We make small stepper motors and mill aluminium frames. Builders of dispensing, optics and test machines want a compact linear positioning stage from us, moved by a stepper motor and a screw.

1. Volume: 2,000 a year.
2. Stroke 40 mm, top speed 35 mm/s.
3. Thrust along the travel: 355 N rated and 375 N peak, both ways. The deck carries 36 kg, with the stage mounted level.
4. One full motor step moves the load 0.005 mm. A position approached from one side is held within 0.03 mm.
5. Size without cables: at most 190 mm long, 50 mm wide and 60 mm high. Mass: at most 0.9 kg.
6. The host is a flat plate with six M3 tapped holes, in two rows 26 mm apart at a pitch of 40 mm. Nothing may stand below the mounting face.
7. The load bolts to the deck with four M3 screws, on 25 mm across by 32 mm along the travel.
8. The customer's two-phase driver gives 1.5 A a phase from 24 to 36 V. The motor lead is at least 0.4 m long with bare ends, and a tug on it must not reach the soldered joints.
9. One home signal for a 5 to 24 V controller, switching to ground. Its trip point can be shifted by at least 2 mm.
10. The motor is tested alone before it meets the stage, on our through-bored NEMA 14 fixtures (35 mm square, four M3 on a 26 mm square, 22 mm pilot). It can be exchanged later with hand tools.
11. Use is indoors, dry and clean.
12. Our injection moulds are two plain halves without slides. One fitter builds and aligns each stage at a bench, with hand tools and simple fixtures; there is no drilling or pinning at assembly.

## Design

**What the numbers ask of the screw**

A full step of 1.8° is 1/200 turn, so 0.005 mm a step fixes the lead at 1 mm. Then 35 mm/s is 35 turns a second, or 2,100 rpm.

A sliding screw of 8 mm and this lead is only about 25% efficient. At 375 N it needs 375 × 0.001 / (2π × 0.25) = 0.24 N m, and I expect about 0.20 N m of holding torque from a motor of this size. A ball screw at 85% needs 0.07 N m. I buy an 8 × 1 ball screw with a flanged nut. Buckling is no issue: a 7.3 mm core over 112 mm carries about 23 kN.

**One rail under the screw**

Two 8 mm round shafts beside the screw need 15 mm bushings either side of a 14 mm nut. That is 44 mm, or 52 mm with four 2 mm walls, against 50 allowed. One size 15 miniature profile rail under the screw carries weight and moments within a 35 mm frame.

The length adds up from the stroke. Between the uprights lie the 50 mm carriage, 40 mm of stroke, 7 mm of nut flange and screw heads, and end gaps of 1 and 2 mm: 100 mm in all. With a 14 mm motor bracket and a 10 mm end plate, base and rail are 124 mm long.

**No coupling: the screw sits in the rotor**

A coupling of even 20 mm would stretch the stage from 171 to 191 mm, past the limit. A screw made in one piece with the rotor is short, but the motor could not be tested or exchanged alone. So the rotor shaft is hollow, and the screw's stub is a 1:20 taper of 6 mm. An M3 × 40 draw screw, reached from the rear, pulls it in: 1.2 N m / (0.2 × 3 mm) = 2 kN, against 375 N of thrust. A tang backs up the taper's grip in torque.

**Thrust goes into the front cap**

An ordinary stepper holds its bearings with a wave washer of some 10 N, which 355 N would simply flatten. Here a matched pair of 71800 angular contact bearings, face to face, sits in the front cap. A lock nut clamps the inner rings to the shaft's collar. A threaded ring closes the gap between the outer rings, which gives about 100 N of preload and no play.

With an assumed static rating of 0.93 kN, one bearing takes 0.93 / 0.38 = 2.4 kN of pure thrust. The motor stalls at 2π × 0.2 × 0.85 / 0.001 = 1.1 kN. The ratings must be confirmed with the supplier. The rear 688 bearing floats, so no thrust passes through the laminations.

The price is a pilot 8 mm long, because it houses the ring. It fits inside the bracket and through-bored fixtures, but not a shallow recess.

**The motor**

Eight poles of six teeth face a rotor of 50 teeth, with a 0.05 mm air gap. Two 12 mm cores sit either side of an axial neodymium magnet. Spigots on both caps centre in the honed stator bore, since fits and run-out may use 0.033 mm of that gap by my estimate.

Heat in the copper is 2 × 1.5² × 1.9 Ω = 8.6 W. Speed is the harder question. At 0.2 / (√2 × 1.5) = 0.094 V s/rad a phase and 220 rad/s, the back-voltage is about 21 V. A 24 V supply leaves little for the winding's inductance, which must be worked out at 1,750 Hz. If it falls short, the spare torque allows fewer turns; until then 36 V is the safer choice for full speed under load.

**Lining up without dowels**

Dowels would tie the uprights to the base, but the rail would then need its own location. Instead, each upright has a 15.04 mm window that slides over the 15 mm rail. Their play puts the screw at most 0.04 mm out of line with the rail in 112 mm, or about 0.015 mm over the stroke; the motor pilot's play can add 0.02 mm at its end. A 696 bearing in the end plate carries the tip and floats 1 mm off its floor.

The nut has 0.05 mm of radial room in its 14.1 mm bore, which absorbs height differences between guide and uprights.

**The frame under load**

Peak thrust acts 27 mm above the bracket's foot: 375 × 27 = 10.1 N m. The two legs beside the window, 20 mm in all by 14 mm deep, see about 16 MPa. Even tripled at a notch, that is half the 95 MPa fatigue strength of 6061-T6. Tilting over an edge 6.7 mm away loads each M4 foot screw with about 760 N; even soft A2-50 steel yields only at 1.8 kN.

The deck lies 11 mm above the screw, so thrust applied there adds 4.1 N m of pitch on the guide block. That has to be checked against the chosen block's rating.

**How 2,000 a year are made**

- Base, uprights and carriage are milled from 6061-T6 and anodised, which needs no dies or moulds. Each locating bore is cut in one set-up with its face, or placed from the finished seat.
- The caps are die cast in A380, with draft, and turned where they locate.
- 124,000 stator and 96,000 rotor sheets a year justify stamping dies.
- Bobbins and cable hood are moulded in nylon and shaped for plain two-part moulds.
- Shaft, lock nut and ring are turned.
- The flag is laser cut and bent.
- Guide, ball screw, bearings, magnet, sensor and screws are bought.

**Home signal and leads**

A slotted NPN photo sensor sits on the bracket's side, and a steel flag on the carriage cuts its beam. The flag's slot gives 2.5 mm of adjustment. A 0.6 mm shim holds the sensor 0.3 mm clear of the flag's leg. In an overrun the nut's screws meet the bracket first, with nominally at least 0.4 mm left between blade and sensor.

The 500 mm motor lead, drawn short at about 0.2 m, carries a square crimp sleeve, boxed in by ribs in the hood, so a tug stops there. Its cores end on a small board on the rear bobbin. Both leads start on fixed parts, so nothing flexes.

**Order of building, and exchange**

1. Build and test the motor, then bolt it to its bracket.
2. Slide the carriage over the nut; fit tip bearing and clip.
3. Screw rail and block to the base, set the carriage on, and fit the end plate.
4. With the taper in a setting bush on the rail, tighten the nut's screws; the motor end is still open to a straight driver.
5. Slide the motor on and tighten the draw screw, then the bracket, and last the carriage.
6. Fit sensor and flag, set the trip point, grease and test.

To exchange a motor, run the carriage to the far end, lift the rear label, back the draw screw off a turn and tap it to free the taper. Then remove the draw screw and the four motor screws.

**Check against the brief**

- Stroke 40 mm: met, with 1 and 2 mm spare. Step 0.005 mm: met.
- Static thrust of 355 and 375 N: met by motor torque and frame; bearing and ball nut ratings to be confirmed. Thrust at 35 mm/s, above all on 24 V: open until the inductance is worked out, then to be tested.
- 36 kg on the deck: to be confirmed with the guide's rating.
- Position within 0.03 mm: lead error and the give of nut, bearings and frame have to be added up, then tested.
- Size 171.1 × 43.7 × 52.6 mm, against 190 × 50 × 60: met. Mass about 0.78 kg, against 0.9: met.
- Host holes: pattern and flush underside met; access met for the outer four, and for the middle pair only with a shortened key. That pair stays under the carriage or nut flange all along the stroke. With the carriage at the far end, 24 − 7.5 = 16.5 mm is free above the screw heads, too little for the 18 mm short leg of a common 2.5 mm hex key. Each stage therefore needs one cut down to 12 mm, which goes in from the side but isn't among the parts yet. An M3 × 10 screw, 13 mm long with its head, passes through the 16 mm between base and carriage. The four outer screws alone see about 80 N each from the tilt of peak thrust.
- Deck holes (M3 on 25 × 32 mm), home signal and its adjustment (2.5 mm against 2): met. Lead length: 500 mm would meet the 400 asked, but isn't in the model yet. Heating of the windings at 1.5 A: to be tested. Plain moulds, and no drilling or pinning at assembly: met. Building by one fitter with hand tools: to be tried on the first stage. Tug on the lead: to be tested.
- Motor tested alone: met, on through-bored fixtures. Exchange: to be tested, since the tap that frees the taper goes through the thrust pair.
- Indoor use: met with bearing shields and block wipers only.

One more weak spot: there is no brake. With power off, 355 N turns the screw back with about 0.05 N m, which I don't expect the unpowered motor to hold. After a stop under thrust, the carriage can thus run back onto a hand. The instructions supplied with each stage must warn of this and tell the machine builder to have any load that still pushes along the travel blocked or released before a hand can reach in. Whether such loads occur is still to be asked of the buyer; if so, a brake must be added.

design.py (build123d, millimetres) builds the pieces and their assembly, and ends with product, the parts list, where each made piece names the folder of its shop programs. Its other words: bodies: what moves as one, the first standing still; joins: how the copies of a body hold; joints: a tree, each at 0 in the pose drawn; couples: gears, screws, belts and cables; cables: drawn only; order: each copy with the way it comes from, and how far; show: about six seconds of the product at work; stands: false if it is held, hung or bolted down; mounted: what a wall, door or bench holds; in_place: wound, tied or threaded where it sits; carries: the load of its use; yearly: how many are made in a year; spec: the ratings, loads, sizes and flows of such a product; drives: what moves each axis; tools: tool points with their payload; unit: two parts of one bought reducer or screw. Part 1 of 2:

FILE: design.py
"""NEMA 14 ball screw linear stage: 40 mm stroke, 1 mm lead, one home sensor.

The screw runs along y. The motor face is at y = 0 and the motor lies toward -y.
"""
from math import cos, hypot, radians, sin, tan

from build123d import *


# ---- the axis
STROKE, LEAD = 40, 1
AXIS_Z = 35
HOME_Y = 22                     # the carriage's motor end at home, 1.1 past the flag's trip point
POSE = 6.5
CARRIAGE_Y = HOME_Y + POSE

# ---- holes and edges
PITCH = {2: 0.4, 2.5: 0.45, 3: 0.5, 4: 0.7}
CLEAR = {2: 2.4, 2.5: 2.9, 3: 3.4, 4: 4.5}
COUNTERBORE = {3: 6, 4: 7.5}
DRILL_POINT = 118
EDGE = 0.3

# ---- base
BASE_L, WIDTH, BASE_T = 124, 35, 8
HOLE_ROWS, HOLE_PITCH = 26, 40
MOUNT_SINK = 3.5
BASE_SINK = 5

# ---- size 15 miniature guide: block 32 wide, 16 high, M3 on 25 x 20
RAIL_W, RAIL_H = 15, 10
GROOVE_Z, GROOVE_H, GROOVE_DEEP = 7.3, 2.6, 1.5
BLOCK_W, BLOCK_L, BLOCK_TOP, BLOCK_FOOT = 32, 25, 16, 4.5
BLOCK_SKIRT, BLOCK_LAND, BLOCK_STEP = 8.5, 10.8, 0.2
BLOCK_HOLES, BLOCK_THREAD = (25, 20), 4.5
RETURN_L, RETURN_TOP, SEAL_T = 8, 15.3, 0.5
SEAL_SCREWS, SEAL_SCREW_Z = 18.6, 12.4
COVER_LAP, COVER_STEP, RAIL_LEAD_IN = 0.8, 0.15, 0.4
GUIDE_GAP = 0.05
SEAL_THREAD = 4.5

# ---- uprights
UPRIGHT_H = AXIS_Z - BASE_T
# The two windows hold the screw's ends over the rail: within 0.04 in 112, or 0.015 over the stroke.
WINDOW_W, WINDOW_H, RELIEF_D = RAIL_W + 0.04, RAIL_H + 0.2, 2.5
BRACKET_T, BRACKET_R = 14, 1.5
BRACKET_THREAD = 8.2
MOTOR_SCREW_SINK = 5.4          # the tips stay 1.2 off the tie screws, of which lengths and stack may take 0.9
PLATE_T, CROWN_R, SHOULDER_H, SHOULDER_R, NECK_R = 10, 10, 21, 2.5, 3.5
PLATE_THREAD = 6.1
PLATE_Y = BASE_L - PLATE_T
TIP_LIP_D, TIP_BEARING_IN = 13, 2.5
TIP_SEAT_L = 8.5                # the bearing floats 1 off its floor
NIPPLE_D, NIPPLE_H = 5, 13.5
INSERT_D, INSERT_IN, INSERT_H = 3.8, 7.4, 11.5
NIPPLE_DEEP, INSERT_L = 2, 2.5
INSERT_ROOM = (2.6, 4)          # for the tips of the sensor's screws

# ---- carriage
CARRIAGE_L, CARRIAGE_W = 50, 34
CARRIAGE_H = 2 * (UPRIGHT_H - BLOCK_TOP)
LOAD_HOLES = (25, 32)
LOAD_THREAD = 6
CARRIAGE_SINK = 15.5
RECESS_D, RECESS_PCD = 19, 25
RECESS_L, END_THREAD = 10, 4.8
NUT_BORE_D, NUT_BORE_L = 14.1, 13   # it pilots the nut, and leaves it the 0.05 by which guide and uprights differ in height
SCREW_WAY_D = 13.5
FLAG_SCREWS, FLAG_SCREW_DROP = (3.7, 9.9), 2.3
FLAG_THREAD = 3.9

# ---- 0801 ball screw with its flanged nut
SCREW_D, THREAD_L, BALL_GROOVE_R, BALL_CIRCLE = 8, 99, 0.42, 8.16
NUT_D, NUT_L, FLANGE_D, FLANGE_FLATS, FLANGE_T, NUT_PCD, NUT_HOLE_ANGLE = 14, 16, 27, 18, 4, 21, 30
TIP_L, CLIP_GROOVE_D, CLIP_T = 7, 4, 0.7        # DIN 6799 size 4
THREAD_END_Y = PLATE_Y + TIP_BEARING_IN
NECK_D, TANG_W, TANG_L, TANG_GAP, FLATS_L = 7.2, 6, 2.5, 0.5, 3
TAPER_D, TAPER, TAPER_L = 6, 1 / 20, 15.5       # DIN 228 metric taper 6, shortened; it centres the screw in the rotor without play
STUB_L, STUB_THREAD = 12.5, 9

# ---- ball bearings: bore, outside, width, outside of the inner ring
BEARING_688 = (8, 16, 5, 10.6)
BEARING_696 = (6, 15, 5, 8.9)
# The fixed end is a matched pair, face to face, 25 degrees, each C 1.8 kN and C0 0.93 kN; it bears 2.4 kN of thrust, and the motor stalls at 1.1 kN.
BEARING_71800 = (10, 19, 5, 13.1)
PAIR_L = 2 * BEARING_71800[2]

# ---- motor; its face is NEMA 14: M3 on a 26 square, pilot 22
MOTOR_W, MOTOR_L, MOTOR_HOLES, PILOT_D = 35, 47, 26, 22
PILOT_H = 8                     # it houses the thrust bearings' ring, inside the bracket
CAP_L, CAP_CORNER, CAP_DRAFT, STACK_D = 8, 2.4, 1.6, 42
STACK_L = MOTOR_L - 2 * CAP_L
# Stator and cores are stacked to height, to the nearest sheet (0.25 either way); the counts are nominal, and no thrust goes through a stack.
SHEET_T = 0.5
STATOR_SHEETS = round(STACK_L / SHEET_T)
TIE_SINK = 2.4
POCKET_R, POCKET_DEEP, POCKET_DRAFT, POCKET_FILLET = 15.5, 4.8, 4, 0.8
SPIGOT_H, LIP_D, REAR_HOLE_D = 1.8, 16.5, 12
BOSS_D, BOSS_RELIEF = 21.4, 0.2
NOTCH_W = 11.4
# Of the air gap, spigot (k6 in H6) takes 0.006 at worst, the cap's run-out 0.005, a warm bearing seat 0.017, and bearing and rotor 0.005.
BORE_D, AIR_GAP, ROTOR_TEETH, POLES, POLE_TEETH = 20, 0.05, 50, 8, 6
TOOTH_GAP, TOOTH_DEEP = 0.66, 0.55
POLE_W, SHOE_R, YOKE_R, SLOT_MOUTH, TIE_HOLE_D = 3.4, 11.1, 14.9, 1.1, 3.3
CORE_SHEETS, MAGNET_D, MAGNET_T = 24, 19.5, 2
ROTOR_GAP, REAR_BEARING_IN = 0.4, 1
SHAFT_D, COLLAR_D, HUB_D, HUB_L, SHAFT_PROUD = 9.5, 13, 9.3, 18, 0.5
STUB_BORE, DRAW_SINK = (5, 30), (5.7, 6)
KEY_W, KEY_DEEP, KEYWAY_FROM = 2, 0.6, 2.5
SHOULDER_RELIEF = (0.2, 1.1)
LOCK_NUT_D, LOCK_NUT_L, LOCK_THREAD_IN = 14, 4, 0.5
RING_D, RING_L, RING_THREAD, RING_SLOT, FINE_PITCH = 20, 4.5, 3, (2, 1), 0.5
# The wave washer only quietens the rear bearing: 4 to 13 N, as its gap runs from 1.3 to 0.7 with the stator's height.
WAVE_ID, WAVE_OD, WAVE_T, WAVE_GAP, WAVE_FREE = 12.8, 15.8, 0.15, 1, 1.6
LINER_PLAY, LINER_WALL, LINER_DRAFT, LINER_MOUTH = 0.05, 0.95, 0.6, 1.5
BOBBIN_FLOOR, BOBBIN_H, BOBBIN_R, CHEEK_W = 0.8, 3, 15.1, 7.6
PEG_D, PEG_H, PEG_R, PEG_SPAN = 1, 1.2, 14.5, 8.2
COIL_BUILD, WIRE_D = 2, 0.3
BOARD_W, BOARD_T, BOARD_FROM, BOARD_TO = 11, 0.8, 13.2, 23
LEAD_R, LEAD_PITCH, LEAD_HOLE = 21.1, 2, 1
WINDING_R, WINDING_PITCH, WINDING_PAD = 16.2, 1.6, (2, 1.2)
WIRE_NOTCH_W, WIRE_NOTCH_L = 0.8, 0.8
PHASE_AMPS, PHASE_OHMS = 1.5, 1.9
RING_RELIEF = (RING_D + 0.2, 1.5)
MAGNET_BORE, PILOT_FIT_D = SHAFT_D + 0.1, PILOT_D - 0.04
RING_NOSE_D, PEG_HOLE = BEARING_71800[1] - 0.2, PEG_D + 0.1
CORE_L = CORE_SHEETS * SHEET_T
STATOR_Y = -CAP_L
STACK_END_Y = STATOR_Y - STACK_L
THRUST_Y = PILOT_H - RING_L - PAIR_L
ROTOR_Y = STATOR_Y - SPIGOT_H - ROTOR_GAP
ROTOR_END_Y = ROTOR_Y - 2 * CORE_L - MAGNET_T       # 1 short of the rear spigot, of which the three stacks may take 0.75
REAR_BEARING_Y = STACK_END_Y + REAR_BEARING_IN
WASHER_Y = REAR_BEARING_Y - BEARING_688[2]
SCREW_Y = THRUST_Y + HUB_L - TANG_L + TANG_GAP
REAR_SEAT_L = STACK_END_Y - WASHER_Y + WAVE_GAP
COLLAR_L, SHANK_L, SHAFT_L = THRUST_Y - ROTOR_Y, THRUST_Y - REAR_BEARING_Y, THRUST_Y - WASHER_Y + SHAFT_PROUD
LOCK_THREAD = (PAIR_L + LOCK_THREAD_IN, PAIR_L + LOCK_THREAD_IN + LOCK_NUT_L)

# ---- cable hood, labels
HOOD_L, HOOD_W, HOOD_H, HOOD_TOP_W, HOOD_SHOULDER, HOOD_SLOPE = 14, 25, 8, 13.6, 3.6, 3
HOOD_CORNERS, HOOD_BROW, HOOD_BLEND, HOOD_DRAFT = (2, 1), 0.7, 0.5, 1
HOOD_SCREW_IN, HOOD_SCREWS, HOOD_SINK_D = 4.5, 18.6, 4.7
HOOD_WALL, HOOD_FLOOR, HOOD_FILLET = 1.3, 2, 0.5
HOOD_THREAD = 6.8                                   # through the cap's wall
GRIP_W, GRIP_L, GRIP_R, GRIP_PLAY = 6.4, 2, 0.8, 0.1
GRIP_IN, GRIP_WALL, GRIP_DRAFT = 1.6, 1.1, 0.5
NOZZLE_W, NOZZLE_H, NOZZLE_L, NOZZLE_DRAFT, CABLE_H = 12, 7, 1.8, 3, 3.3
MOTOR_CABLE_D, SENSOR_CABLE_D = 5, 2.8
HOOD_Y = HOOD_SCREW_IN - MOTOR_L
LABEL_T, ROUND_LABEL_D, OVAL_LABEL, OVAL_LABEL_Y = 0.1, 20, (20, 10), -33.9

SENSOR_L, SENSOR_W, SENSOR_T, SENSOR_SLOT, SENSOR_SLOT_L = 16, 13.4, 6, 5, 6
SENSOR_HOLES, SENSOR_HOLE_IN, SENSOR_Y = 8, 3, 6
SENSOR_THREAD = 4.7
SHIM_T, SHIM_L, SHIM_CORNER = 0.6, 10.5, 0.5    # it lifts the sensor 0.3 clear of the flag's leg
FLAG_T, FLAG_BEND_R, FLAG_L, FLAG_H, FLAG_CORNER = 0.8, 0.8, 15, 5.4, 0.8
FLAG_SLOT, FLAG_SLOT_W = (3.1, 11.8), 2.2       # set fully forward, the blade is 0.4 short of the sensor's floor when the nut's screws meet the bracket
BLADE_REACH, BLADE_OUT, BLADE_IN, BLADE_NECK, BLADE_BACK, FLAG_RELIEF = 5.7, 6.3, 2.3, 2.2, 0.4, 0.9
BLADE_SWEEP, BLADE_SWEEP_R = 1.2, 3

# ---- screws
SOCKET_HEADS = {3: (5.5, 2.5), 4: (7, 3)}       # ISO 4762: head, key
PAN_HEADS = {2: (4, 1.6), 2.5: (5, 2.1)}        # ISO 7045: head, height
TIE_HEAD = (5.2, 1.9)
TIE_L, DRAW_SCREW_L = 40, 40

# ---- hole patterns
BASE_STATIONS = [BASE_L / 2 + k * HOLE_PITCH for k in (-1, 0, 1)]
BRACKET_FOOT_Y, PLATE_FOOT_Y = BRACKET_T / 2, BASE_L - PLATE_T / 2
ROWS = (-HOLE_ROWS / 2, HOLE_ROWS / 2)
MOUNT_POINTS = [(x, y) for y in BASE_STATIONS for x in ROWS]
RAIL_POINTS = [(0, y) for y in BASE_STATIONS]
FOOT_POINTS = [(x, y) for y in (BRACKET_FOOT_Y, PLATE_FOOT_Y) for x in ROWS]
BOTTOM = (Align.CENTER, Align.CENTER, Align.MIN)
TOP = (Align.CENTER, Align.CENTER, Align.MAX)


def corners(across, along):
    return [(i * across / 2, j * along / 2) for i, j in ((-1, -1), (1, -1), (1, 1), (-1, 1))]


def nut_points(circle):
    return corners(circle * cos(radians(NUT_HOLE_ANGLE)), circle * sin(radians(NUT_HOLE_ANGLE)))


def turned(point, angle):
    c, s = cos(radians(angle)), sin(radians(angle))
    return point[0] * c - point[1] * s, point[0] * s + point[1] * c


MOTOR_POINTS = corners(MOTOR_HOLES, MOTOR_HOLES)
POLE_STEP = 360 / POLES
LEAD_POINTS = [(-LEAD_R, (k - 1.5) * LEAD_PITCH) for k in range(4)]
WINDING_POINTS = [(-WINDING_R, (k - 1.5) * WINDING_PITCH) for k in range(4)]
PEG_POINTS = [(-PEG_R, side * PEG_SPAN / 2) for side in (-1, 1)]


# ---- features that several pieces share
def revolved(profile):
    """A solid of revolution about z from (radius, z) points."""
    with BuildPart() as body:
        with BuildSketch(Plane.XZ):
            with BuildLine():
                Polyline(*profile, close=True)
            make_face()
        revolve(axis=Axis.Z)
    return body.part


def point_length(d):
    return d / 2 / tan(radians(DRILL_POINT / 2))


def drill_depth(size, thread):
    return round(thread + 1.5 * PITCH[size] + 0.1, 1)


def tapped_hole(size, thread):
    """A blind tapped hole that goes from z = 0 toward -z."""
    core, deep = size - PITCH[size], drill_depth(size, thread)
    return revolved([(0, 0), (size / 2, 0), (size / 2, -thread), (core / 2, -thread), (core / 2, -deep), (0, -deep - point_length(core))])


def seat(d, deep, lead_in=EDGE):
    """A flat-bottomed bore with a lead-in, from z = 0 toward -z."""
    return revolved([(0, 0), (d / 2 + lead_in, 0), (d / 2, -lead_in), (d / 2, -deep), (0, -deep)])


def at(origin, normal):
    return Plane(origin=origin, z_dir=normal).location


def rail_window():
    """The uprights' window, which locates them on the rail."""
    with BuildSketch() as window:
        with Locations((0, -UPRIGHT_H)):
            Rectangle(WINDOW_W, WINDOW_H, align=(Align.CENTER, Align.MIN))
            Trapezoid(WINDOW_W + 2 * EDGE, EDGE, 45, align=(Align.CENTER, Align.MIN))
        with Locations((0, WINDOW_H - UPRIGHT_H)), GridLocations(WINDOW_W, 1, 2, 1):
            Circle(RELIEF_D / 2)
    return window.sketch


# ---- frame
def make_base():
    with BuildPart() as base:
        Box(WIDTH, BASE_L, BASE_T, align=(Align.CENTER, Align.MIN, Align.MIN))
        chamfer(base.edges(), EDGE)
        with Locations(*[(x, y, BASE_T) for x, y in MOUNT_POINTS]):
            CounterBoreHole(CLEAR[3] / 2, COUNTERBORE[3] / 2, MOUNT_SINK)
        with Locations(*[at((x, y, 0), (0, 0, -1)) for x, y in RAIL_POINTS + FOOT_POINTS]):
            CounterBoreHole(CLEAR[4] / 2, COUNTERBORE[4] / 2, BASE_SINK)
    return base.part


def bracket_outline():
    with BuildSketch() as outline:
        with Locations((0, -UPRIGHT_H)):
            Rectangle(WIDTH, UPRIGHT_H + MOTOR_W / 2, align=(Align.CENTER, Align.MIN))
        fillet(outline.vertices().group_by(Axis.Y)[-1], BRACKET_R)
    return outline.sketch


def make_motor_bracket():
    """Origin on the screw's axis in the motor face; the plate lies toward -z, its foot toward -y."""
    with BuildPart() as bracket:
        extrude(bracket_outline(), amount=-BRACKET_T)
        chamfer(bracket.edges().group_by(Axis.Z)[0] + bracket.edges().group_by(Axis.Z)[-1], EDGE)
        extrude(rail_window(), amount=-BRACKET_T, mode=Mode.SUBTRACT)
        add(seat(PILOT_D, BRACKET_T), mode=Mode.SUBTRACT)
        with Locations(*[at((x, y, -BRACKET_T), (0, 0, -1)) for x, y in MOTOR_POINTS]):
            CounterBoreHole(CLEAR[3] / 2, COUNTERBORE[3] / 2, MOTOR_SCREW_SINK)
        with Locations(*[at((x, -UPRIGHT_H, -BRACKET_FOOT_Y), (0, -1, 0)) for x in ROWS]):
            add(tapped_hole(4, BRACKET_THREAD), mode=Mode.SUBTRACT)
        with Locations(*[at((-WIDTH / 2, side * SENSOR_HOLES / 2, -SENSOR_Y), (-1, 0, 0)) for side in (-1, 1)]):
            add(tapped_hole(2.5, SENSOR_THREAD), mode=Mode.SUBTRACT)
    return bracket.part


def plate_outline():
    shoulder = SHOULDER_H - UPRIGHT_H
    with BuildSketch() as outline:
        with BuildLine():
            Polyline((CROWN_R, 0), (CROWN_R, shoulder), (WIDTH / 2, shoulder), (WIDTH / 2, -UPRIGHT_H),
                     (-WIDTH / 2, -UPRIGHT_H), (-WIDTH / 2, shoulder), (-CROWN_R, shoulder), (-CROWN_R, 0))
            ThreePointArc((-CROWN_R, 0), (0, CROWN_R), (CROWN_R, 0))
        make_face()
        for x, radius in ((CROWN_R, NECK_R), (WIDTH / 2, SHOULDER_R)):
            fillet([v for v in outline.vertices() if hypot(abs(v.X) - x, v.Y - shoulder) < 1e-6], radius)
    return outline.sketch


INSERT_POINTS = [(INSERT_H + side * SENSOR_HOLES / 2 - UPRIGHT_H, -INSERT_IN) for side in (-1, 1)]


def make_end_plate():
    """Origin on the screw's axis in the inner face; the plate lies toward -z, its foot toward -y."""
    with BuildPart() as plate:
        extrude(plate_outline(), amount=PLATE_T, dir=(0, 0, -1))
        chamfer(plate.edges().group_by(Axis.Z)[0] + plate.edges().group_by(Axis.Z)[-1], EDGE)
        extrude(rail_window(), amount=-PLATE_T, mode=Mode.SUBTRACT)
        add(seat(BEARING_696[1], TIP_SEAT_L), mode=Mode.SUBTRACT)
        with Locations(at((0, 0, -PLATE_T), (0, 0, -1))):
            add(seat(TIP_LIP_D, PLATE_T), mode=Mode.SUBTRACT)
        with Locations((0, NIPPLE_H - UPRIGHT_H, 0)):       # room for a guide block's grease nipple
            add(revolved([(0, 0), (NIPPLE_D / 2, 0), (NIPPLE_D / 2, -NIPPLE_DEEP), (0, -NIPPLE_DEEP - point_length(NIPPLE_D))]), mode=Mode.SUBTRACT)
        with Locations(*[at((x, -UPRIGHT_H, -PLATE_T / 2), (0, -1, 0)) for x in ROWS]):
            add(tapped_hole(4, PLATE_THREAD), mode=Mode.SUBTRACT)
        with Locations(*[at((-WIDTH / 2, y, z), (-1, 0, 0)) for y, z in INSERT_POINTS]):
            Cylinder(INSERT_D / 2, INSERT_L, align=TOP, mode=Mode.SUBTRACT)
            Cylinder(INSERT_ROOM[0] / 2, INSERT_ROOM[1], align=TOP, mode=Mode.SUBTRACT)
    return plate.part


def make_sensor_insert():
    with BuildPart() as insert:
        Cylinder(INSERT_D / 2 - 0.02, INSERT_L, align=TOP)
        CounterSinkHole(2.5 / 2, 2.9 / 2, counter_sink_angle=90)
    return insert.part


def make_carriage():
    """Origin on the screw's axis in the nut's face; the block lies toward -z, its deck toward +y."""
    middle = -CARRIAGE_L / 2
    with BuildPart() as carriage:
        Box(CARRIAGE_W, CARRIAGE_H, CARRIAGE_L, align=TOP)
        chamfer(carriage.edges(), EDGE)
        Hole(SCREW_WAY_D / 2)
        add(seat(NUT_BORE_D, NUT_BORE_L), mode=Mode.SUBTRACT)
        with Locations(*nut_points(NUT_PCD)):
            add(tapped_hole(3, END_THREAD), mode=Mode.SUBTRACT)
        with Locations(at((0, 0, -CARRIAGE_L), (0, 0, -1))):
            add(seat(RECESS_D, RECESS_L), mode=Mode.SUBTRACT)
        with Locations(*[at((x, y, -CARRIAGE_L), (0, 0, -1)) for x, y in nut_points(RECESS_PCD)]):
            add(tapped_hole(3, END_THREAD), mode=Mode.SUBTRACT)
        with Locations(*[at((x, CARRIAGE_H / 2, middle + z), (0, 1, 0)) for x, z in corners(*BLOCK_HOLES)]):
            CounterBoreHole(CLEAR[3] / 2, COUNTERBORE[3] / 2, CARRIAGE_SINK)
        with Locations(*[at((x, CARRIAGE_H / 2, middle + z), (0, 1, 0)) for x, z in corners(*LOAD_HOLES)]):
            add(tapped_hole(3, LOAD_THREAD), mode=Mode.SUBTRACT)
        with Locations(*[at((-CARRIAGE_W / 2, -FLAG_SCREW_DROP, -z), (-1, 0, 0)) for z in FLAG_SCREWS]):
            add(tapped_hole(2, FLAG_THREAD), mode=Mode.SUBTRACT)
    return carriage.part


FLAG_BEND_Y = FLAG_SCREW_DROP - FLAG_T / 2 - FLAG_BEND_R
FLAG_RELIEF_Y = FLAG_BEND_Y - FLAG_T / 2
BLADE_ROOT = FLAG_T + FLAG_BEND_R
NECK_X = BLADE_NECK - BLADE_BACK
# (toward the motor, up from the slot's middle, corner radius), from the bend round to the bend
FLAG_LEG = [(-BLADE_BACK, FLAG_BEND_Y, 0), (-BLADE_BACK, FLAG_RELIEF_Y, 0.3), (-BLADE_BACK - FLAG_RELIEF, FLAG_RELIEF_Y, 0.3),
            (-BLADE_BACK - FLAG_RELIEF, FLAG_H / 2, 0.3), (-FLAG_L, FLAG_H / 2, FLAG_CORNER), (-FLAG_L, -FLAG_H / 2, FLAG_CORNER),
            (NECK_X, -FLAG_H / 2, FLAG_CORNER), (NECK_X, FLAG_BEND_Y, 0)]
# (toward the motor, out from the carriage's side, corner radius)
FLAG_BLADE = [(NECK_X, BLADE_ROOT, 0), (NECK_X, BLADE_ROOT + 0.1, 0), (NECK_X + BLADE_SWEEP, BLADE_IN, BLADE_SWEEP_R), (BLADE_REACH, BLADE_IN, 0.5),
              (BLADE_REACH, BLADE_OUT, 0.5), (-BLADE_BACK, BLADE_OUT, 0.5), (-BLADE_BACK, BLADE_ROOT, 0)]


def rounded_polygon(points):
    with BuildSketch() as shape:
        with BuildLine():
            Polyline(*[p[:2] for p in points], close=True)
        make_face()
        for x, y, radius in points:
            if radius:
                fillet(shape.vertices().sort_by_distance((x, y, 0))[0], radius)
    return shape.sketch


def make_flag():
    """The slotted leg lies on z = 0; the blade is bent up from it into the sensor's slot."""
    with BuildPart() as flag:
        extrude(rounded_polygon(FLAG_LEG), amount=FLAG_T, dir=(0, 0, 1))
        with BuildSketch():
            with Locations((-sum(FLAG_SLOT) / 2, 0)):
                SlotCenterToCenter(FLAG_SLOT[1] - FLAG_SLOT[0], FLAG_SLOT_W)
        extrude(amount=FLAG_T, mode=Mode.SUBTRACT)
        with BuildSketch(Plane.YZ.offset(NECK_X)):
            with Locations((FLAG_BEND_Y, BLADE_ROOT)):
                Circle(BLADE_ROOT)
                Circle(FLAG_BEND_R, mode=Mode.SUBTRACT)
                Rectangle(BLADE_ROOT, BLADE_ROOT, align=(Align.MIN, Align.MAX), mode=Mode.INTERSECT)
        extrude(amount=-BLADE_NECK)
        extrude(Plane.XZ.offset(-FLAG_BEND_Y - FLAG_BEND_R) * rounded_polygon(FLAG_BLADE), amount=FLAG_T, dir=(0, 1, 0))
    return flag.part


def shim_outline():
    with BuildSketch() as outline:
        with Locations((0, -SENSOR_HOLE_IN)):
            RectangleRounded(SENSOR_W, SHIM_L, SHIM_CORNER, align=(Align.CENTER, Align.MIN))
    return outline.sketch


def make_sensor_shim():
    """The origin lies between the sensor's screws."""
    with BuildPart() as shim:
        extrude(shim_outline(), amount=SHIM_T)
        with GridLocations(SENSOR_HOLES, 1, 2, 1):
            Hole(CLEAR[2.5] / 2)
    return shim.part


# ---- linear guide; its parts have their origin on the rail's seat, z up
def rail_section(gap=0.0):
    half, top = RAIL_W / 2 + gap, RAIL_H + gap
    side = [(half - 0.4, 0), (half, 0.4), (half, GROOVE_Z - GROOVE_H / 2), (half - GROOVE_DEEP, GROOVE_Z - 0.3), (half - GROOVE_DEEP, GROOVE_Z + 0.3),
            (half, GROOVE_Z + GROOVE_H / 2), (half, top - 0.6), (half - 0.6, top)]
    with BuildSketch(Plane.XZ) as section:
        Polygon(*side, *[(-x, z) for x, z in reversed(side)], align=None)
    return section.sketch


def make_rail():
    with BuildPart() as rail:
        extrude(rail_section(), amount=BASE_L, dir=(0, 1, 0))
        with BuildSketch() as plan:                             # the uprights' windows slide on over its ends
            Rectangle(RAIL_W, BASE_L, align=(Align.CENTER, Align.MIN))
            chamfer(plan.vertices(), RAIL_LEAD_IN)
        extrude(amount=RAIL_H, mode=Mode.INTERSECT)
        with Locations(*[(x, y, RAIL_H) for x, y in RAIL_POINTS]):
            CounterSinkHole(4 / 2, 5 / 2, counter_sink_angle=90)
    return rail.part


SEAL_POINTS = [(side * SEAL_SCREWS / 2, SEAL_SCREW_Z) for side in (-1, 1)]
COVER_W = BLOCK_W / 2 - BLOCK_STEP - RAIL_W / 2 - 0.5


def make_guide_block():
    with BuildPart() as block:
        with BuildSketch(Plane.XZ):
            with Locations((0, BLOCK_LAND)):
                Rectangle(BLOCK_W, BLOCK_TOP - BLOCK_LAND, align=(Align.CENTER, Align.MIN))
                Rectangle(BLOCK_W - 2 * BLOCK_STEP, BLOCK_LAND - BLOCK_SKIRT, align=(Align.CENTER, Align.MAX))
                Rectangle(RAIL_W + 1, BLOCK_LAND - BLOCK_FOOT, align=(Align.CENTER, Align.MAX))
        extrude(amount=BLOCK_L / 2, both=True)
        extrude(rail_section(GUIDE_GAP), amount=BLOCK_L, both=True, mode=Mode.SUBTRACT)
        with Locations(*[(x, y, BLOCK_TOP) for x, y in corners(*BLOCK_HOLES)]):
            Hole(3 / 2, BLOCK_THREAD)
        with Locations(*[at((x, end * BLOCK_L / 2, z), (0, end, 0)) for x, z in SEAL_POINTS for end in (-1, 1)]):
            Hole(2 / 2, SEAL_THREAD)
    return block.part


def block_end(length, inset, gap):
    with BuildPart() as end:
        with BuildSketch(Plane.XZ) as face:
            with Locations((0, (BLOCK_FOOT + RETURN_TOP) / 2)):
                Rectangle(BLOCK_W - 2 * (BLOCK_STEP + inset), RETURN_TOP - BLOCK_FOOT - 2 * inset)
            chamfer(face.vertices(), 0.5)
            with Locations(*SEAL_POINTS):
                Circle(2.2 / 2, mode=Mode.SUBTRACT)
        extrude(amount=length, dir=(0, 1, 0))
        extrude(rail_section(gap), amount=length, dir=(0, 1, 0), mode=Mode.SUBTRACT)
    return end.part


def make_ball_return():
    """Both return caps, joined by the covers of the two return rows."""
    with BuildPart() as body:
        add(block_end(RETURN_L, 0, 0.3).moved(Location((0, BLOCK_L / 2, 0))))
        mirror(about=Plane.XZ)
        with Locations((0, 0, BLOCK_FOOT)), GridLocations(RAIL_W + 1 + COVER_W, 1, 2, 1):
            Box(COVER_W, BLOCK_L, BLOCK_SKIRT - BLOCK_FOOT, align=BOTTOM)
        with Locations((0, 0, BLOCK_FOOT)), GridLocations(BLOCK_W - 2 * BLOCK_STEP, 1, 2, 1):       # the covers' seams
            Box(2 * COVER_STEP, BLOCK_L + 2 * COVER_LAP, BLOCK_SKIRT - BLOCK_FOOT, align=BOTTOM, mode=Mode.SUBTRACT)
    return body.part


def make_end_seal():
    return block_end(SEAL_T, 0.3, 0.15)


# ---- ball screw
SCREW_L = THREAD_END_Y - SCREW_Y


def taper_d(depth):
    """The taper's diameter at that depth in the rotor shaft."""
    return TAPER_D - TAPER * depth


def make_ball_screw():
    """Origin where the tang ends and the taper begins; the tip is toward +z."""
    start, tip, groove = SCREW_L - THREAD_L, BEARING_696[0] / 2, SCREW_L + BEARING_696[2]
    root, end = (taper_d(TANG_L - TANG_GAP + z) / 2 for z in (0, STUB_L - EDGE))
    with BuildPart() as one_turn:
        with BuildLine() as track:
            Helix(LEAD, LEAD, BALL_CIRCLE / 2)
        with BuildSketch(Plane.XZ):
            with Locations((BALL_CIRCLE / 2, 0)):
                Circle(BALL_GROOVE_R)
        sweep(path=track.line, is_frenet=True)
    with BuildPart() as thread:
        Cylinder(SCREW_D / 2, THREAD_L, align=BOTTOM, rotation=(0, 0, 90))
        with Locations(*[(0, 0, k * LEAD) for k in range(-1, round(THREAD_L / LEAD) + 1)]):
            add(one_turn.part, mode=Mode.SUBTRACT)
    with BuildPart() as screw:
        add(revolved([(0, -STUB_L), (end - EDGE, -STUB_L), (end, EDGE - STUB_L), (root, 0), (NECK_D / 2, 0), (NECK_D / 2, start), (0, start)]))
        with GridLocations(TANG_W - 0.04 + 2, 1, 2, 1):         # the tang, which the rotor shaft's slot drives
            Box(2, SCREW_D, FLATS_L, align=BOTTOM, mode=Mode.SUBTRACT)
        with Locations(at((0, 0, -STUB_L), (0, 0, -1))):
            add(tapped_hole(3, STUB_THREAD), mode=Mode.SUBTRACT)
        add(revolved([(0, SCREW_L), (tip, SCREW_L), (tip, groove), (CLIP_GROOVE_D / 2, groove), (CLIP_GROOVE_D / 2, groove + CLIP_T + 0.05), (tip, groove + CLIP_T + 0.05),
                      (tip, SCREW_L + TIP_L - 0.4), (tip - 0.4, SCREW_L + TIP_L), (0, SCREW_L + TIP_L)]))
        with Locations((0, 0, start)):
            add(thread.part)
    return screw.part


def make_ball_nut():
    """Origin in the flange's seat; the body is toward -z."""
    with BuildPart() as nut:
        with BuildSketch():
            Circle(FLANGE_D / 2)
            Rectangle(FLANGE_D, FLANGE_FLATS, mode=Mode.INTERSECT)
        extrude(amount=FLANGE_T)
        chamfer(nut.edges().group_by(Axis.Z)[-1], EDGE)
        Cylinder(NUT_D / 2, NUT_L - FLANGE_T, align=TOP)
        chamfer(nut.edges().group_by(Axis.Z)[0], 0.5)
        Hole(SCREW_D / 2 + 0.05)
        with Locations(*nut_points(NUT_PCD)):
            Hole(CLEAR[3] / 2)
        for k in range(3):                                      # the ball deflectors' windows
            way = turned((1, 0), 120 * k)
            with Locations(at((way[0] * NUT_D / 2, way[1] * NUT_D / 2, -3 - 2.5 * k), (*way, 0))):
                Hole(2, 0.6)
    return nut.part


# ---- motor; its parts have their z along the axis
def octagon(r):
    with BuildSketch() as shape:
        RegularPolygon(r, POLES, major_radius=False, rotation=POLE_STEP / 2)
    return shape.sketch


def slot_side(inset):
    """Half a winding slot in its pole's frame, from the shoe's back round the pole to the yoke."""
    near, far, side, slope = SHOE_R + inset, YOKE_R - inset, POLE_W / 2 + inset, tan(radians(POLE_STEP / 2))
    return [(near, near * slope), (near, side), (far, side), (far, far * slope)]


def mirrored(points):
    """The same points on the next pole, across the slot."""
    return [turned((u, -v), POLE_STEP) for u, v in reversed(points)]


def mouth(u, width):
    """Where a gap of that width, about the slot's middle, meets the line at u."""
    return u, (u * sin(radians(POLE_STEP / 2)) - width / 2) / cos(radians(POLE_STEP / 2))


def stator_slot():
    half = [mouth(BORE_D / 2 - 2, SLOT_MOUTH), mouth(SHOE_R, SLOT_MOUTH), *slot_side(0)[1:]]
    return half + mirrored(half[:-1])


def tooth_gap(r, way, angle):
    """A gap between two teeth, open beyond radius r; way is 1 if it is cut outward."""
    near, far = r - way * 0.5, r + way * TOOTH_DEEP
    return [turned(p, angle) for p in ((near, -TOOTH_GAP / 2), (far, -TOOTH_GAP / 2), (far, TOOTH_GAP / 2), (near, TOOTH_GAP / 2))[::way]]


TOOTH_STEP = 360 / ROTOR_TEETH
ROTOR_R = BORE_D / 2 - AIR_GAP
STATOR_GAPS = [k * POLE_STEP + (n - POLE_TEETH / 2 + 1) * TOOTH_STEP for k in range(POLES) for n in range(POLE_TEETH - 1)]
# The teeth stand a quarter pitch off the key, so that a core turned over is half a pitch off the other.
ROTOR_GAPS = [(n + 0.25) * TOOTH_STEP for n in range(ROTOR_TEETH)]


def stack_outline():
    with BuildSketch() as outline:
        Rectangle(MOTOR_W, MOTOR_W)
        Circle(STACK_D / 2, mode=Mode.INTERSECT)
    return outline.sketch


def make_stator_lamination():
    with BuildPart() as sheet:
        with BuildSketch():
            add(stack_outline())
            Circle(BORE_D / 2, mode=Mode.SUBTRACT)
            with PolarLocations(0, POLES):
                Polygon(*stator_slot(), align=None, mode=Mode.SUBTRACT)
            for angle in STATOR_GAPS:
                Polygon(*tooth_gap(BORE_D / 2, 1, angle), align=None, mode=Mode.SUBTRACT)
            with Locations(*MOTOR_POINTS):
                Circle(TIE_HOLE_D / 2, mode=Mode.SUBTRACT)
        extrude(amount=SHEET_T)
    return sheet.part


ROTOR_BORE_D, KEY_TAB_W, KEY_TAB_R = SHAFT_D + 0.02, KEY_W - 0.03, SHAFT_D / 2 - KEY_DEEP + 0.1


def rotor_bore():
    with BuildSketch() as bore:
        Circle(ROTOR_BORE_D / 2)
        with Locations((KEY_TAB_R, 0)):
            Rectangle(KEY_W, KEY_TAB_W, align=(Align.MIN, Align.CENTER), mode=Mode.SUBTRACT)
    return bore.sketch


def make_rotor_lamination():
    with BuildPart() as sheet:
        with BuildSketch():
            Circle(ROTOR_R)
            with PolarLocations(0, ROTOR_TEETH):
                Polygon(*tooth_gap(ROTOR_R, -1, ROTOR_GAPS[0]), align=None, mode=Mode.SUBTRACT)
            add(rotor_bore(), mode=Mode.SUBTRACT)
        extrude(amount=SHEET_T)
    return sheet.part


def ring(bore, outside, length, edge=0.0):
    with BuildPart() as body:
        Cylinder(outside / 2, length, align=BOTTOM)
        if edge:
            chamfer(body.edges().filter_by(GeomType.CIRCLE), edge)
        Hole(bore / 2)
    return body.part


def make_magnet():
    return ring(MAGNET_BORE, MAGNET_D, MAGNET_T, 0.2)


def make_rotor_shaft():
    """Origin on the collar's face that bears on the thrust bearings; the cores and the rear bearing are toward +z."""
    front, rear, relief_deep, relief_w = BEARING_71800[0] / 2, BEARING_688[0] / 2, *SHOULDER_RELIEF
    with BuildPart() as shaft:
        add(revolved([(0, -HUB_L), (HUB_D / 2 - EDGE, -HUB_L), (HUB_D / 2, EDGE - HUB_L), (HUB_D / 2, -LOCK_THREAD[1]), (front, front - HUB_D / 2 - LOCK_THREAD[1]), (front, 0),
                      (COLLAR_D / 2, 0), (COLLAR_D / 2, COLLAR_L), (SHAFT_D / 2, COLLAR_L), (SHAFT_D / 2, SHANK_L - 0.2), (SHAFT_D / 2 - 0.2, SHANK_L),
                      (rear, SHANK_L), (rear, SHAFT_L - EDGE), (rear - EDGE, SHAFT_L), (0, SHAFT_L)]))
        with BuildSketch(Plane.XZ):                             # reliefs at the three shoulders, and the thread's run-out
            with Locations((front, -relief_w), (SHAFT_D / 2, COLLAR_L), (rear, SHANK_L)):
                Rectangle(relief_deep, relief_w, align=(Align.MAX, Align.MIN))
            with Locations((front, -LOCK_THREAD[0])):
                Rectangle(front - HUB_D / 2, relief_w, align=(Align.MAX, Align.MIN))
        revolve(axis=Axis.Z, mode=Mode.SUBTRACT)
        Hole(CLEAR[3] / 2)
        with Locations((0, 0, SHAFT_L)):                        # the draw screw's head bears on the shaft itself
            add(seat(*DRAW_SINK), mode=Mode.SUBTRACT)
        with Locations(at((0, 0, -HUB_L), (0, 0, -1))):
            bore, deep = STUB_BORE
            add(revolved([(0, 0), (TAPER_D / 2, 0), (taper_d(TAPER_L) / 2, -TAPER_L), (bore / 2, -TAPER_L), (bore / 2, -deep), (0, -deep - point_length(bore))]), mode=Mode.SUBTRACT)
        with Locations((0, 0, -HUB_L)):
            Box(TANG_W, HUB_D, TANG_L, align=BOTTOM, mode=Mode.SUBTRACT)
        with BuildSketch(Plane.YZ.offset(SHAFT_D / 2 - KEY_DEEP)):
            with Locations((0, SHANK_L)):
                SlotOverall(2 * (SHANK_L - KEYWAY_FROM), KEY_W, rotation=90)
        extrude(amount=COLLAR_D / 2, mode=Mode.SUBTRACT)
    return shaft.part


def make_lock_nut():
    """Origin in the slotted face; the other face clamps the thrust bearings' inner rings against the shaft's collar."""
    with BuildPart() as nut:
        Cylinder(LOCK_NUT_D / 2, LOCK_NUT_L, align=TOP)
        chamfer(nut.edges().filter_by(GeomType.CIRCLE), EDGE)
        Hole(BEARING_71800[0] / 2)
        Box(LOCK_NUT_D, *RING_SLOT, align=TOP, mode=Mode.SUBTRACT)
    return nut.part


def make_preload_ring():
    """Origin in the slotted face; the nose, toward -z, closes the ground gap between the thrust bearings' outer rings, which preloads them."""
    with BuildPart() as body:
        Cylinder(RING_D / 2, RING_THREAD, align=TOP)
        chamfer(body.edges().filter_by(GeomType.CIRCLE), EDGE)
        Cylinder(RING_NOSE_D / 2, RING_L, align=TOP)
        Hole(LIP_D / 2)
        Box(RING_D, *RING_SLOT, align=TOP, mode=Mode.SUBTRACT)
    return body.part


def make_wave_washer():
    """Three waves, at its free height."""
    rise, waves, steps = (WAVE_FREE - WAVE_T) / 2, 3, 24
    with BuildPart() as washer:
        for half in (0, 180):
            sections = []
            for k in range(steps + 1):
                angle = half + 180 * k / steps
                with BuildSketch(Plane.XZ.rotated((0, 0, angle)), mode=Mode.PRIVATE) as section:
                    with Locations(((WAVE_ID + WAVE_OD) / 4, rise * cos(radians(waves * angle)))):
                        Rectangle((WAVE_OD - WAVE_ID) / 2, WAVE_T)
                sections.append(section.sketch.face())
            loft(sections)
    return washer.part


def cap_pocket(notch=False, stock=0.0):
    """The room for the end turns round a cap's bearing boss; the notch lets the lead board out."""
    slope = tan(radians(POCKET_DRAFT))
    with BuildPart() as pocket:
        with BuildSketch(Plane.XY.offset(-stock)):
            RegularPolygon(POCKET_R + stock * slope, POLES, major_radius=False, rotation=POLE_STEP / 2)
            if notch:
                Rectangle(MOTOR_W / 2 + 3, NOTCH_W + 2 * (POCKET_DEEP + stock) * slope, align=(Align.MAX, Align.CENTER))
        extrude(amount=POCKET_DEEP + stock, taper=POCKET_DRAFT)
        with Locations((0, 0, BOSS_RELIEF)):
            Cone(BOSS_D / 2, BOSS_D / 2 + POCKET_DEEP * slope, POCKET_DEEP, align=BOTTOM, mode=Mode.SUBTRACT)
        fillet(pocket.edges().group_by(Axis.Z)[-1], POCKET_FILLET)
    return pocket.part


def cap_body(notch=False, stock=(0.0, 0.0)):
    """A die-cast end cap, with z = 0 on the stack; as cast, it has stock on its inner and outer face."""
    more = 2 * stock[0] * tan(radians(CAP_DRAFT))
    with BuildPart() as cap:
        with BuildSketch(Plane.XY.offset(-stock[0])) as outline:
            Rectangle(MOTOR_W + more, MOTOR_W + more)
            chamfer(outline.vertices(), CAP_CORNER)
        extrude(amount=CAP_L + sum(stock), taper=CAP_DRAFT)
        if notch:
            chamfer(cap.edges().group_by(Axis.Z)[-1], EDGE)
        add(cap_pocket(notch, stock[0]), mode=Mode.SUBTRACT)
    return cap.part


def spigot(d, height):
    return revolved([(0, 0), (d / 2, 0), (d / 2, height - EDGE), (d / 2 - EDGE, height), (0, height)])


def make_front_cap():
    face = CAP_L + PILOT_H
    with BuildPart() as cap:
        add(cap_body())
        with Locations(at((0, 0, BOSS_RELIEF), (0, 0, -1))):
            add(spigot(BORE_D, SPIGOT_H + BOSS_RELIEF))
        with Locations((0, 0, CAP_L)):
            add(spigot(PILOT_FIT_D, PILOT_H))
        Hole(LIP_D / 2)
        with Locations((0, 0, face)):
            add(seat(RING_D, RING_L), mode=Mode.SUBTRACT)
        with Locations((0, 0, face - RING_L)):
            Cylinder(RING_RELIEF[0] / 2, RING_RELIEF[1], align=BOTTOM, mode=Mode.SUBTRACT)
            add(seat(BEARING_71800[1], PAIR_L), mode=Mode.SUBTRACT)
        with Locations(*MOTOR_POINTS):
            Hole(3 / 2)
    return cap.part


def make_rear_cap():
    with BuildPart() as cap:
        add(cap_body(notch=True))
        with Locations(at((0, 0, BOSS_RELIEF), (0, 0, -1))):
            add(spigot(BORE_D, SPIGOT_H + BOSS_RELIEF))
        Hole(REAR_HOLE_D / 2)
        with Locations(at((0, 0, -SPIGOT_H), (0, 0, -1))):
            add(seat(BEARING_688[1], SPIGOT_H + REAR_SEAT_L), mode=Mode.SUBTRACT)
        with Locations(*[(x, y, CAP_L) for x, y in MOTOR_POINTS]):
            CounterBoreHole(CLEAR[3] / 2, COUNTERBORE[3] / 2, TIE_SINK)
        with Locations(*[at((-MOTOR_W / 2, side * HOOD_SCREWS / 2, CAP_L - HOOD_SCREW_IN), (-1, 0, 0)) for side in (-1, 1)]):
            Hole(2 / 2, HOOD_THREAD)
    return cap.part


LINER_L = STACK_L / 2 - 0.1
LINER_IN = LINER_PLAY + LINER_WALL


def liner_section(lean):
    """The C that lines one slot; lean is what the draft has taken off each face."""
    outer, inner, gap = LINER_PLAY + lean, LINER_IN - lean, LINER_MOUTH + 2 * lean
    half = [*slot_side(outer)[:0:-1], mouth(SHOE_R + outer, gap), mouth(SHOE_R + inner, gap), *slot_side(inner)[1:]]
    with BuildSketch() as section:
        Polygon(*(half + mirrored(half[1:-1]))[::-1], align=None)
    return section.sketch


def make_bobbin():
    """z = 0 lies on the stack; the liners go down its slots, and the cheeks hold the end turns."""
    near, far = SHOE_R + LINER_PLAY, YOKE_R - LINER_IN
    with BuildPart() as liner:
        loft([liner_section(0), Plane.XY.offset(-LINER_L) * liner_section(LINER_L * tan(radians(LINER_DRAFT)))], ruled=True)
    with BuildPart() as bobbin:
        with BuildSketch():
            add(octagon(BOBBIN_R))
            add(octagon(far), mode=Mode.SUBTRACT)
        extrude(amount=BOBBIN_H)
        with BuildSketch():
            with PolarLocations(near, POLES):
                Rectangle(LINER_WALL, CHEEK_W, align=(Align.MIN, Align.CENTER))
        extrude(amount=BOBBIN_H)
        with BuildSketch():
            with PolarLocations(near, POLES):
                Rectangle(YOKE_R - near, POLE_W + 2 * LINER_IN, align=(Align.MIN, Align.CENTER))
        extrude(amount=BOBBIN_FLOOR)
        with PolarLocations(0, POLES):
            add(liner.part)
        with Locations(*[(x, y, BOBBIN_H) for x, y in PEG_POINTS]):
            Cylinder(PEG_D / 2, PEG_H, align=BOTTOM)
    return bobbin.part


COIL_FROM, COIL_TO = SHOE_R + LINER_IN + 0.02, YOKE_R - LINER_IN - 0.02


def make_coil():
    """24 turns of 0.3 mm wire about the pole that points along x; z = 0 is the stack's middle."""
    wide, long = POLE_W + 2 * LINER_IN + 0.04, STACK_L + 2 * BOBBIN_FLOOR + 0.04
    with BuildPart() as coil:
        with BuildSketch(Plane.YZ.offset(COIL_FROM)):
            RectangleRounded(wide + 2 * COIL_BUILD, long + 2 * COIL_BUILD, COIL_BUILD)
            Rectangle(wide, long, mode=Mode.SUBTRACT)
        extrude(amount=COIL_TO - COIL_FROM)
    return coil.part


def make_lead_board():
    with BuildPart() as board:
        with BuildSketch():
            with Locations((-(BOARD_FROM + BOARD_TO) / 2, 0)):
                Rectangle(BOARD_TO - BOARD_FROM, BOARD_W)
            with Locations(*PEG_POINTS):
                Circle(PEG_HOLE / 2, mode=Mode.SUBTRACT)
            with Locations(*LEAD_POINTS):
                Circle(LEAD_HOLE / 2, mode=Mode.SUBTRACT)
            with Locations(*[(-BOARD_FROM, y) for _, y in WINDING_POINTS]):     # the windings' ends come up through notches
                SlotOverall(2 * WIRE_NOTCH_L, WIRE_NOTCH_W, mode=Mode.SUBTRACT)
        extrude(amount=BOARD_T)
    return board.part


HOOD_FRONT = HOOD_L - HOOD_SCREW_IN
GRIP_MIDDLE = HOOD_FRONT - GRIP_IN - GRIP_L / 2
HOOD_POINTS = [(side * HOOD_SCREWS / 2, 0) for side in (-1, 1)]


def hood_form(wall):
    """The hood's outside, or with a wall the room in it."""
    half, top, back, front, high = HOOD_W / 2 - wall, HOOD_TOP_W / 2 - wall / 3, wall - HOOD_SCREW_IN, HOOD_FRONT - wall, HOOD_H - wall
    shoulder, slope = HOOD_SHOULDER - wall / 2, HOOD_SLOPE - wall / 2
    with BuildPart() as form:
        with BuildSketch() as plan:
            with Locations((0, back)):
                Rectangle(2 * half, front - back, align=(Align.CENTER, Align.MIN))
            chamfer(plan.vertices().group_by(Axis.Y)[0], HOOD_CORNERS[0] - wall / 2)
            chamfer(plan.vertices().group_by(Axis.Y)[-1], HOOD_CORNERS[1] - wall / 2)
        extrude(amount=high, taper=HOOD_DRAFT)
        with BuildSketch(Plane.XZ):
            Polygon((-half, 0), (half, 0), (half, shoulder), (top, high), (-top, high), (-half, shoulder), align=None)
        extrude(amount=HOOD_L, both=True, mode=Mode.INTERSECT)
        with BuildSketch(Plane.YZ):
            Polygon((back, high - slope), (back + slope, high), (back, high), align=None)
        extrude(amount=HOOD_W, both=True, mode=Mode.SUBTRACT)
    return form.part


def arch(width, height):
    """An arch that stands on the motor's side, seen along the cable; its legs have draft."""
    with BuildSketch(Plane.XZ) as shape:
        with BuildLine():
            spring = height - width / 2
            foot = width / 2 + spring * tan(radians(HOOD_DRAFT))
            Polyline((-width / 2, spring), (-foot, 0), (foot, 0), (width / 2, spring))
            ThreePointArc((width / 2, spring), (0, height), (-width / 2, spring))
        make_face()
    return shape.sketch


def hood_outside():
    with BuildPart() as nozzle:
        extrude(arch(NOZZLE_W, NOZZLE_H), amount=HOOD_FRONT + NOZZLE_L, dir=(0, 1, 0))
        split(bisect_by=Plane(origin=(0, HOOD_FRONT + NOZZLE_L - 0.01, 0), z_dir=(0, *turned((1, 0), NOZZLE_DRAFT))), keep=Keep.BOTTOM)
        fillet(nozzle.edges().filter_by(lambda e: e.center().Y > HOOD_FRONT and e.center().Z > 0.1), HOOD_BLEND)
        split(bisect_by=Plane.XZ.offset(HOOD_WALL - HOOD_FRONT), keep=Keep.BOTTOM)
    with BuildPart() as outside:
        add(hood_form(0))
        chamfer(outside.edges().filter_by(lambda e: e.center().Y > HOOD_FRONT - 0.2 and e.center().Z > HOOD_SHOULDER), HOOD_BROW)
        add(nozzle.part)
    return outside.part


def hood_room():
    pocket = [size + GRIP_PLAY + 2 * HOOD_H * tan(radians(GRIP_DRAFT)) for size in (GRIP_W, GRIP_L)]
    with BuildPart() as room:
        add(hood_form(HOOD_WALL))
        fillet(room.edges().filter_by(lambda e: e.center().Z > 0.1), HOOD_FILLET)
        with BuildSketch():                                     # the screws' bosses, tied to the walls
            with GridLocations(HOOD_SCREWS + HOOD_W / 2, 1, 2, 1), Locations((0, -HOOD_W / 4)):
                RectangleRounded(HOOD_W / 2 + HOOD_SINK_D + 2, HOOD_W / 2 + HOOD_SINK_D + 2, HOOD_SINK_D / 2 + 1)
        extrude(amount=HOOD_H, taper=-HOOD_DRAFT, mode=Mode.SUBTRACT)
        with BuildSketch():                                     # ribs box the cord grip in, against pull, push and twist
            with Locations((0, GRIP_MIDDLE - pocket[1] / 2 - GRIP_WALL)):
                RectangleRounded(pocket[0] + 2 * GRIP_WALL, HOOD_L, GRIP_WALL, align=(Align.CENTER, Align.MIN))
        extrude(amount=HOOD_H, taper=-GRIP_DRAFT, mode=Mode.SUBTRACT)
        with BuildSketch():
            with Locations((0, GRIP_MIDDLE)):
                Rectangle(*pocket)
        extrude(amount=CABLE_H + GRIP_W / 2 + GRIP_PLAY, taper=GRIP_DRAFT)
        extrude(arch(MOTOR_CABLE_D + GRIP_PLAY, CABLE_H + (MOTOR_CABLE_D + GRIP_PLAY) / 2), amount=HOOD_L, dir=(0, 1, 0))
    return room.part

def make_cable_hood():
    """z = 0 lies on the motor's side, the origin between the screws; it is set down over the cable, which leaves toward +y."""
    with BuildPart() as hood:
        add(hood_outside())
        add(hood_room(), mode=Mode.SUBTRACT)
        with Locations(*[(x, y, HOOD_FLOOR) for x, y in HOOD_POINTS]):
            Cone(HOOD_SINK_D / 2 - 0.1, HOOD_SINK_D / 2, HOOD_H - HOOD_FLOOR, align=BOTTOM, mode=Mode.SUBTRACT)
            Hole(CLEAR[2] / 2)
    return hood.part


def make_round_label():
    with BuildPart() as label:
        Cylinder(ROUND_LABEL_D / 2, LABEL_T, align=BOTTOM)
    return label.part


def make_oval_label():
    with BuildPart() as label:
        with BuildSketch():
            Ellipse(OVAL_LABEL[0] / 2, OVAL_LABEL[1] / 2)
        extrude(amount=LABEL_T)
    return label.part


# ---- bought parts
def make_photo_sensor():
    """z = 0 lies on the shim, the origin between the screws; the slot opens toward +y."""
    tip = SENSOR_L - SENSOR_HOLE_IN
    with BuildPart() as sensor:
        with Locations((0, tip)):
            Box(SENSOR_W, SENSOR_L, SENSOR_T, align=(Align.CENTER, Align.MAX, Align.MIN))
            Box(SENSOR_SLOT, SENSOR_SLOT_L, SENSOR_T, align=(Align.CENTER, Align.MAX, Align.MIN), mode=Mode.SUBTRACT)
        chamfer(sensor.edges().filter_by(Axis.Z), 0.2)
        with Locations((0, tip - 1.6, SENSOR_T / 2)):           # the beam's windows
            Box(SENSOR_SLOT + 0.4, 0.8, 1.8, mode=Mode.SUBTRACT)
        with Locations((0, 0.2 - SENSOR_HOLE_IN / 2, SENSOR_T)):    # the indicator's window
            Box(2.4, SENSOR_HOLE_IN - 0.4, 0.2, align=TOP, mode=Mode.SUBTRACT)
        with GridLocations(SENSOR_HOLES, 1, 2, 1):
            Hole(CLEAR[2.5] / 2)
        with Locations(at((0, -SENSOR_HOLE_IN, SENSOR_T / 2), (0, -1, 0))):
            Cylinder(SENSOR_CABLE_D / 2 + 0.5, 0.8, align=BOTTOM)
    return sensor.part


def make_cord_grip():
    """A sleeve that is crimped square; it lies in the hood's pocket."""
    with BuildPart() as grip:
        with BuildSketch():
            RectangleRounded(GRIP_W, GRIP_W, GRIP_R)
            Circle(MOTOR_CABLE_D / 2, mode=Mode.SUBTRACT)
        extrude(amount=GRIP_L)
    return grip.part


def make_inner_ring(bearing):
    bore, _, width, inner = bearing
    with BuildPart() as body:
        add(ring(bore, inner, width))
        chamfer(body.edges().filter_by(GeomType.CIRCLE).group_by(SortBy.RADIUS)[0], 0.2)
    return body.part


def make_outer_ring(bearing):
    """With the balls and both shields."""
    _, outside, width, inner = bearing
    with BuildPart() as outer:
        add(ring(inner + 0.1, outside, width, 0.15))
        for z in (0, width):
            with Locations((0, 0, z)):
                Cylinder(outside / 2 - 1.1, 0.6, mode=Mode.SUBTRACT)
    return outer.part


def make_tip_clip():
    with BuildPart() as clip:
        with BuildSketch():
            Circle(4.5)
            Circle(CLIP_GROOVE_D / 2, mode=Mode.SUBTRACT)
            Polygon((0, -1.67), (1.2, -1.67), (4.5, -2.6), (4.5, 2.6), (1.2, 1.67), (0, 1.67), align=None, mode=Mode.SUBTRACT)
            for angle in (115, 245):
                with BuildLine(mode=Mode.PRIVATE) as relief:
                    CenterArc((0, 0), 2.3, angle - 15, 30)
                SlotArc(relief.line.edge(), 1.6, mode=Mode.SUBTRACT)
        extrude(amount=CLIP_T)
    return clip.part


def shank(size, length):
    return [(0, -length), (0.38 * size, -length), (size / 2, 0.12 * size - length)]


def make_socket_screw(size, length):
    head, key = SOCKET_HEADS[size]
    with BuildPart() as screw:
        add(revolved([*shank(size, length), (size / 2, 0), (head / 2, 0), (head / 2, 0.9 * size), (head / 2 - 0.1 * size, size), (0, size)]))
        with BuildSketch(Plane.XY.offset(size)):
            RegularPolygon(key / 2, 6, major_radius=False)
        extrude(amount=-0.55 * size, mode=Mode.SUBTRACT)
    return screw.part


def make_pan_screw(size, length, head_size=None):
    head, high = head_size or PAN_HEADS[size]
    with BuildPart() as screw:
        with BuildSketch(Plane.XZ):
            with BuildLine():
                Polyline((0.2 * head, high), (0, high), *shank(size, length), (size / 2, 0), (head / 2, 0), (head / 2, 0.42 * high))
                TangentArc((0.2 * head, high), (head / 2, 0.42 * high), tangent=(1, -0.12))
            make_face()
        revolve(axis=Axis.Z)
        for plane in (Plane.XZ, Plane.YZ):
            with BuildSketch(plane):
                Polygon((-0.1 * head, 0.3 * high), (0.1 * head, 0.3 * high), (0.3 * head, high), (-0.3 * head, high), align=None)
            extrude(amount=0.07 * head, both=True, mode=Mode.SUBTRACT)
    return screw.part


def make_tie_screw():
    return make_pan_screw(3, TIE_L, TIE_HEAD)


# ---- places
def aft(y, x=0, z=0):
    """On or beside the screw's axis, with the piece's z toward the motor's rear and its y up."""
    return Plane(origin=(x, y, AXIS_Z + z), x_dir=(1, 0, 0), z_dir=(0, -1, 0)).location


def fore(y, x=0, z=0):
    """The same, with the piece's z toward the screw's tip."""
    return Plane(origin=(x, y, AXIS_Z + z), x_dir=(-1, 0, 0), z_dir=(0, 1, 0)).location


def outboard(x, y, z=0):
    """On the sensor's side, with the piece's z outward and its y toward the screw's tip."""
    return Plane(origin=(-x, y, AXIS_Z + z), x_dir=(0, 0, 1), z_dir=(-1, 0, 0)).location


BLOCK_Y = CARRIAGE_Y + CARRIAGE_L / 2
BOARD_Y = STACK_END_Y - BOBBIN_H
CABLE_X, GRIP_Y = -MOTOR_W / 2 - CABLE_H, HOOD_Y + GRIP_MIDDLE + GRIP_L / 2
SENSOR_X = WIDTH / 2 + SHIM_T
GUIDE_ENDS = [Location((0, BLOCK_Y, BASE_T), (0, 0, turn)) for turn in (0, 180)]

if __name__ == "__main__":
    stator_sheet, rotor_sheet, bobbin, coil = make_stator_lamination(), make_rotor_lamination(), make_bobbin(), make_coil()
    thrust_inner, thrust_outer = make_inner_ring(BEARING_71800), make_outer_ring(BEARING_71800)
    end_seal, insert, tie_screw = make_end_seal(), make_sensor_insert(), make_tie_screw()
    m4x10, m4x8, m3x12, m3x10, m3x8 = (make_socket_screw(*s) for s in ((4, 10), (4, 8), (3, 12), (3, 10), (3, 8)))
    sensor_screw, seal_screw, hood_screw, flag_screw = (make_pan_screw(*s) for s in ((2.5, 10), (2, 12), (2, 6), (2, 4)))
    below = [Location((x, y, BASE_SINK), (180, 0, 0)) for x, y in RAIL_POINTS + FOOT_POINTS]
    assembly = Compound(children=[
        Location() * make_base(),  # Base-1
        aft(0) * make_motor_bracket(),  # Motor bracket-1
        aft(PLATE_Y) * make_end_plate(),  # End plate-1
        *[outboard(WIDTH / 2, PLATE_Y - z, y) * insert for y, z in INSERT_POINTS],  # Sensor insert
        *[place * m4x10 for place in below[:3]],  # Rail screw
        *[place * m4x10 for place in below[3:5]],  # Bracket screw
        *[place * m4x8 for place in below[5:]],  # End plate screw
        Location((0, 0, BASE_T)) * make_rail(),  # Rail-1
        GUIDE_ENDS[0] * make_guide_block(),  # Guide block-1
        GUIDE_ENDS[0] * make_ball_return(),  # Ball return-1
        *[end * Location((0, BLOCK_L / 2 + RETURN_L, 0)) * end_seal for end in GUIDE_ENDS],  # End seal
        *[end * at((x, BLOCK_L / 2 + RETURN_L + SEAL_T, z), (0, 1, 0)) * seal_screw for end in GUIDE_ENDS for x, z in SEAL_POINTS],  # Seal screw
        aft(CARRIAGE_Y) * make_carriage(),  # Carriage-1
        *[Location((x, BLOCK_Y + y, AXIS_Z + CARRIAGE_H / 2 - CARRIAGE_SINK)) * m3x10 for x, y in corners(*BLOCK_HOLES)],  # Carriage screw
        outboard(CARRIAGE_W / 2, CARRIAGE_Y, -FLAG_SCREW_DROP) * Rotation(0, 0, -90) * make_flag(),  # Flag-1
        *[outboard(CARRIAGE_W / 2 + FLAG_T, CARRIAGE_Y + y, -FLAG_SCREW_DROP) * flag_screw for y in FLAG_SCREWS],  # Flag screw
        aft(CARRIAGE_Y) * make_ball_nut(),  # Ball nut-1
        *[aft(CARRIAGE_Y - FLANGE_T, x, z) * m3x8 for x, z in nut_points(NUT_PCD)],  # Nut screw
        fore(SCREW_Y) * make_ball_screw(),  # Ball screw-1
        fore(THREAD_END_Y) * make_inner_ring(BEARING_696),  # Tip bearing inner-1
        fore(THREAD_END_Y) * make_outer_ring(BEARING_696),  # Tip bearing outer-1
        fore(THREAD_END_Y + BEARING_696[2]) * make_tip_clip(),  # Tip clip-1
        fore(STATOR_Y) * make_front_cap(),  # Front cap-1
        aft(STACK_END_Y) * make_rear_cap(),  # Rear cap-1
        *[aft(STATOR_Y - k * SHEET_T) * stator_sheet for k in range(STATOR_SHEETS)],  # Stator lamination
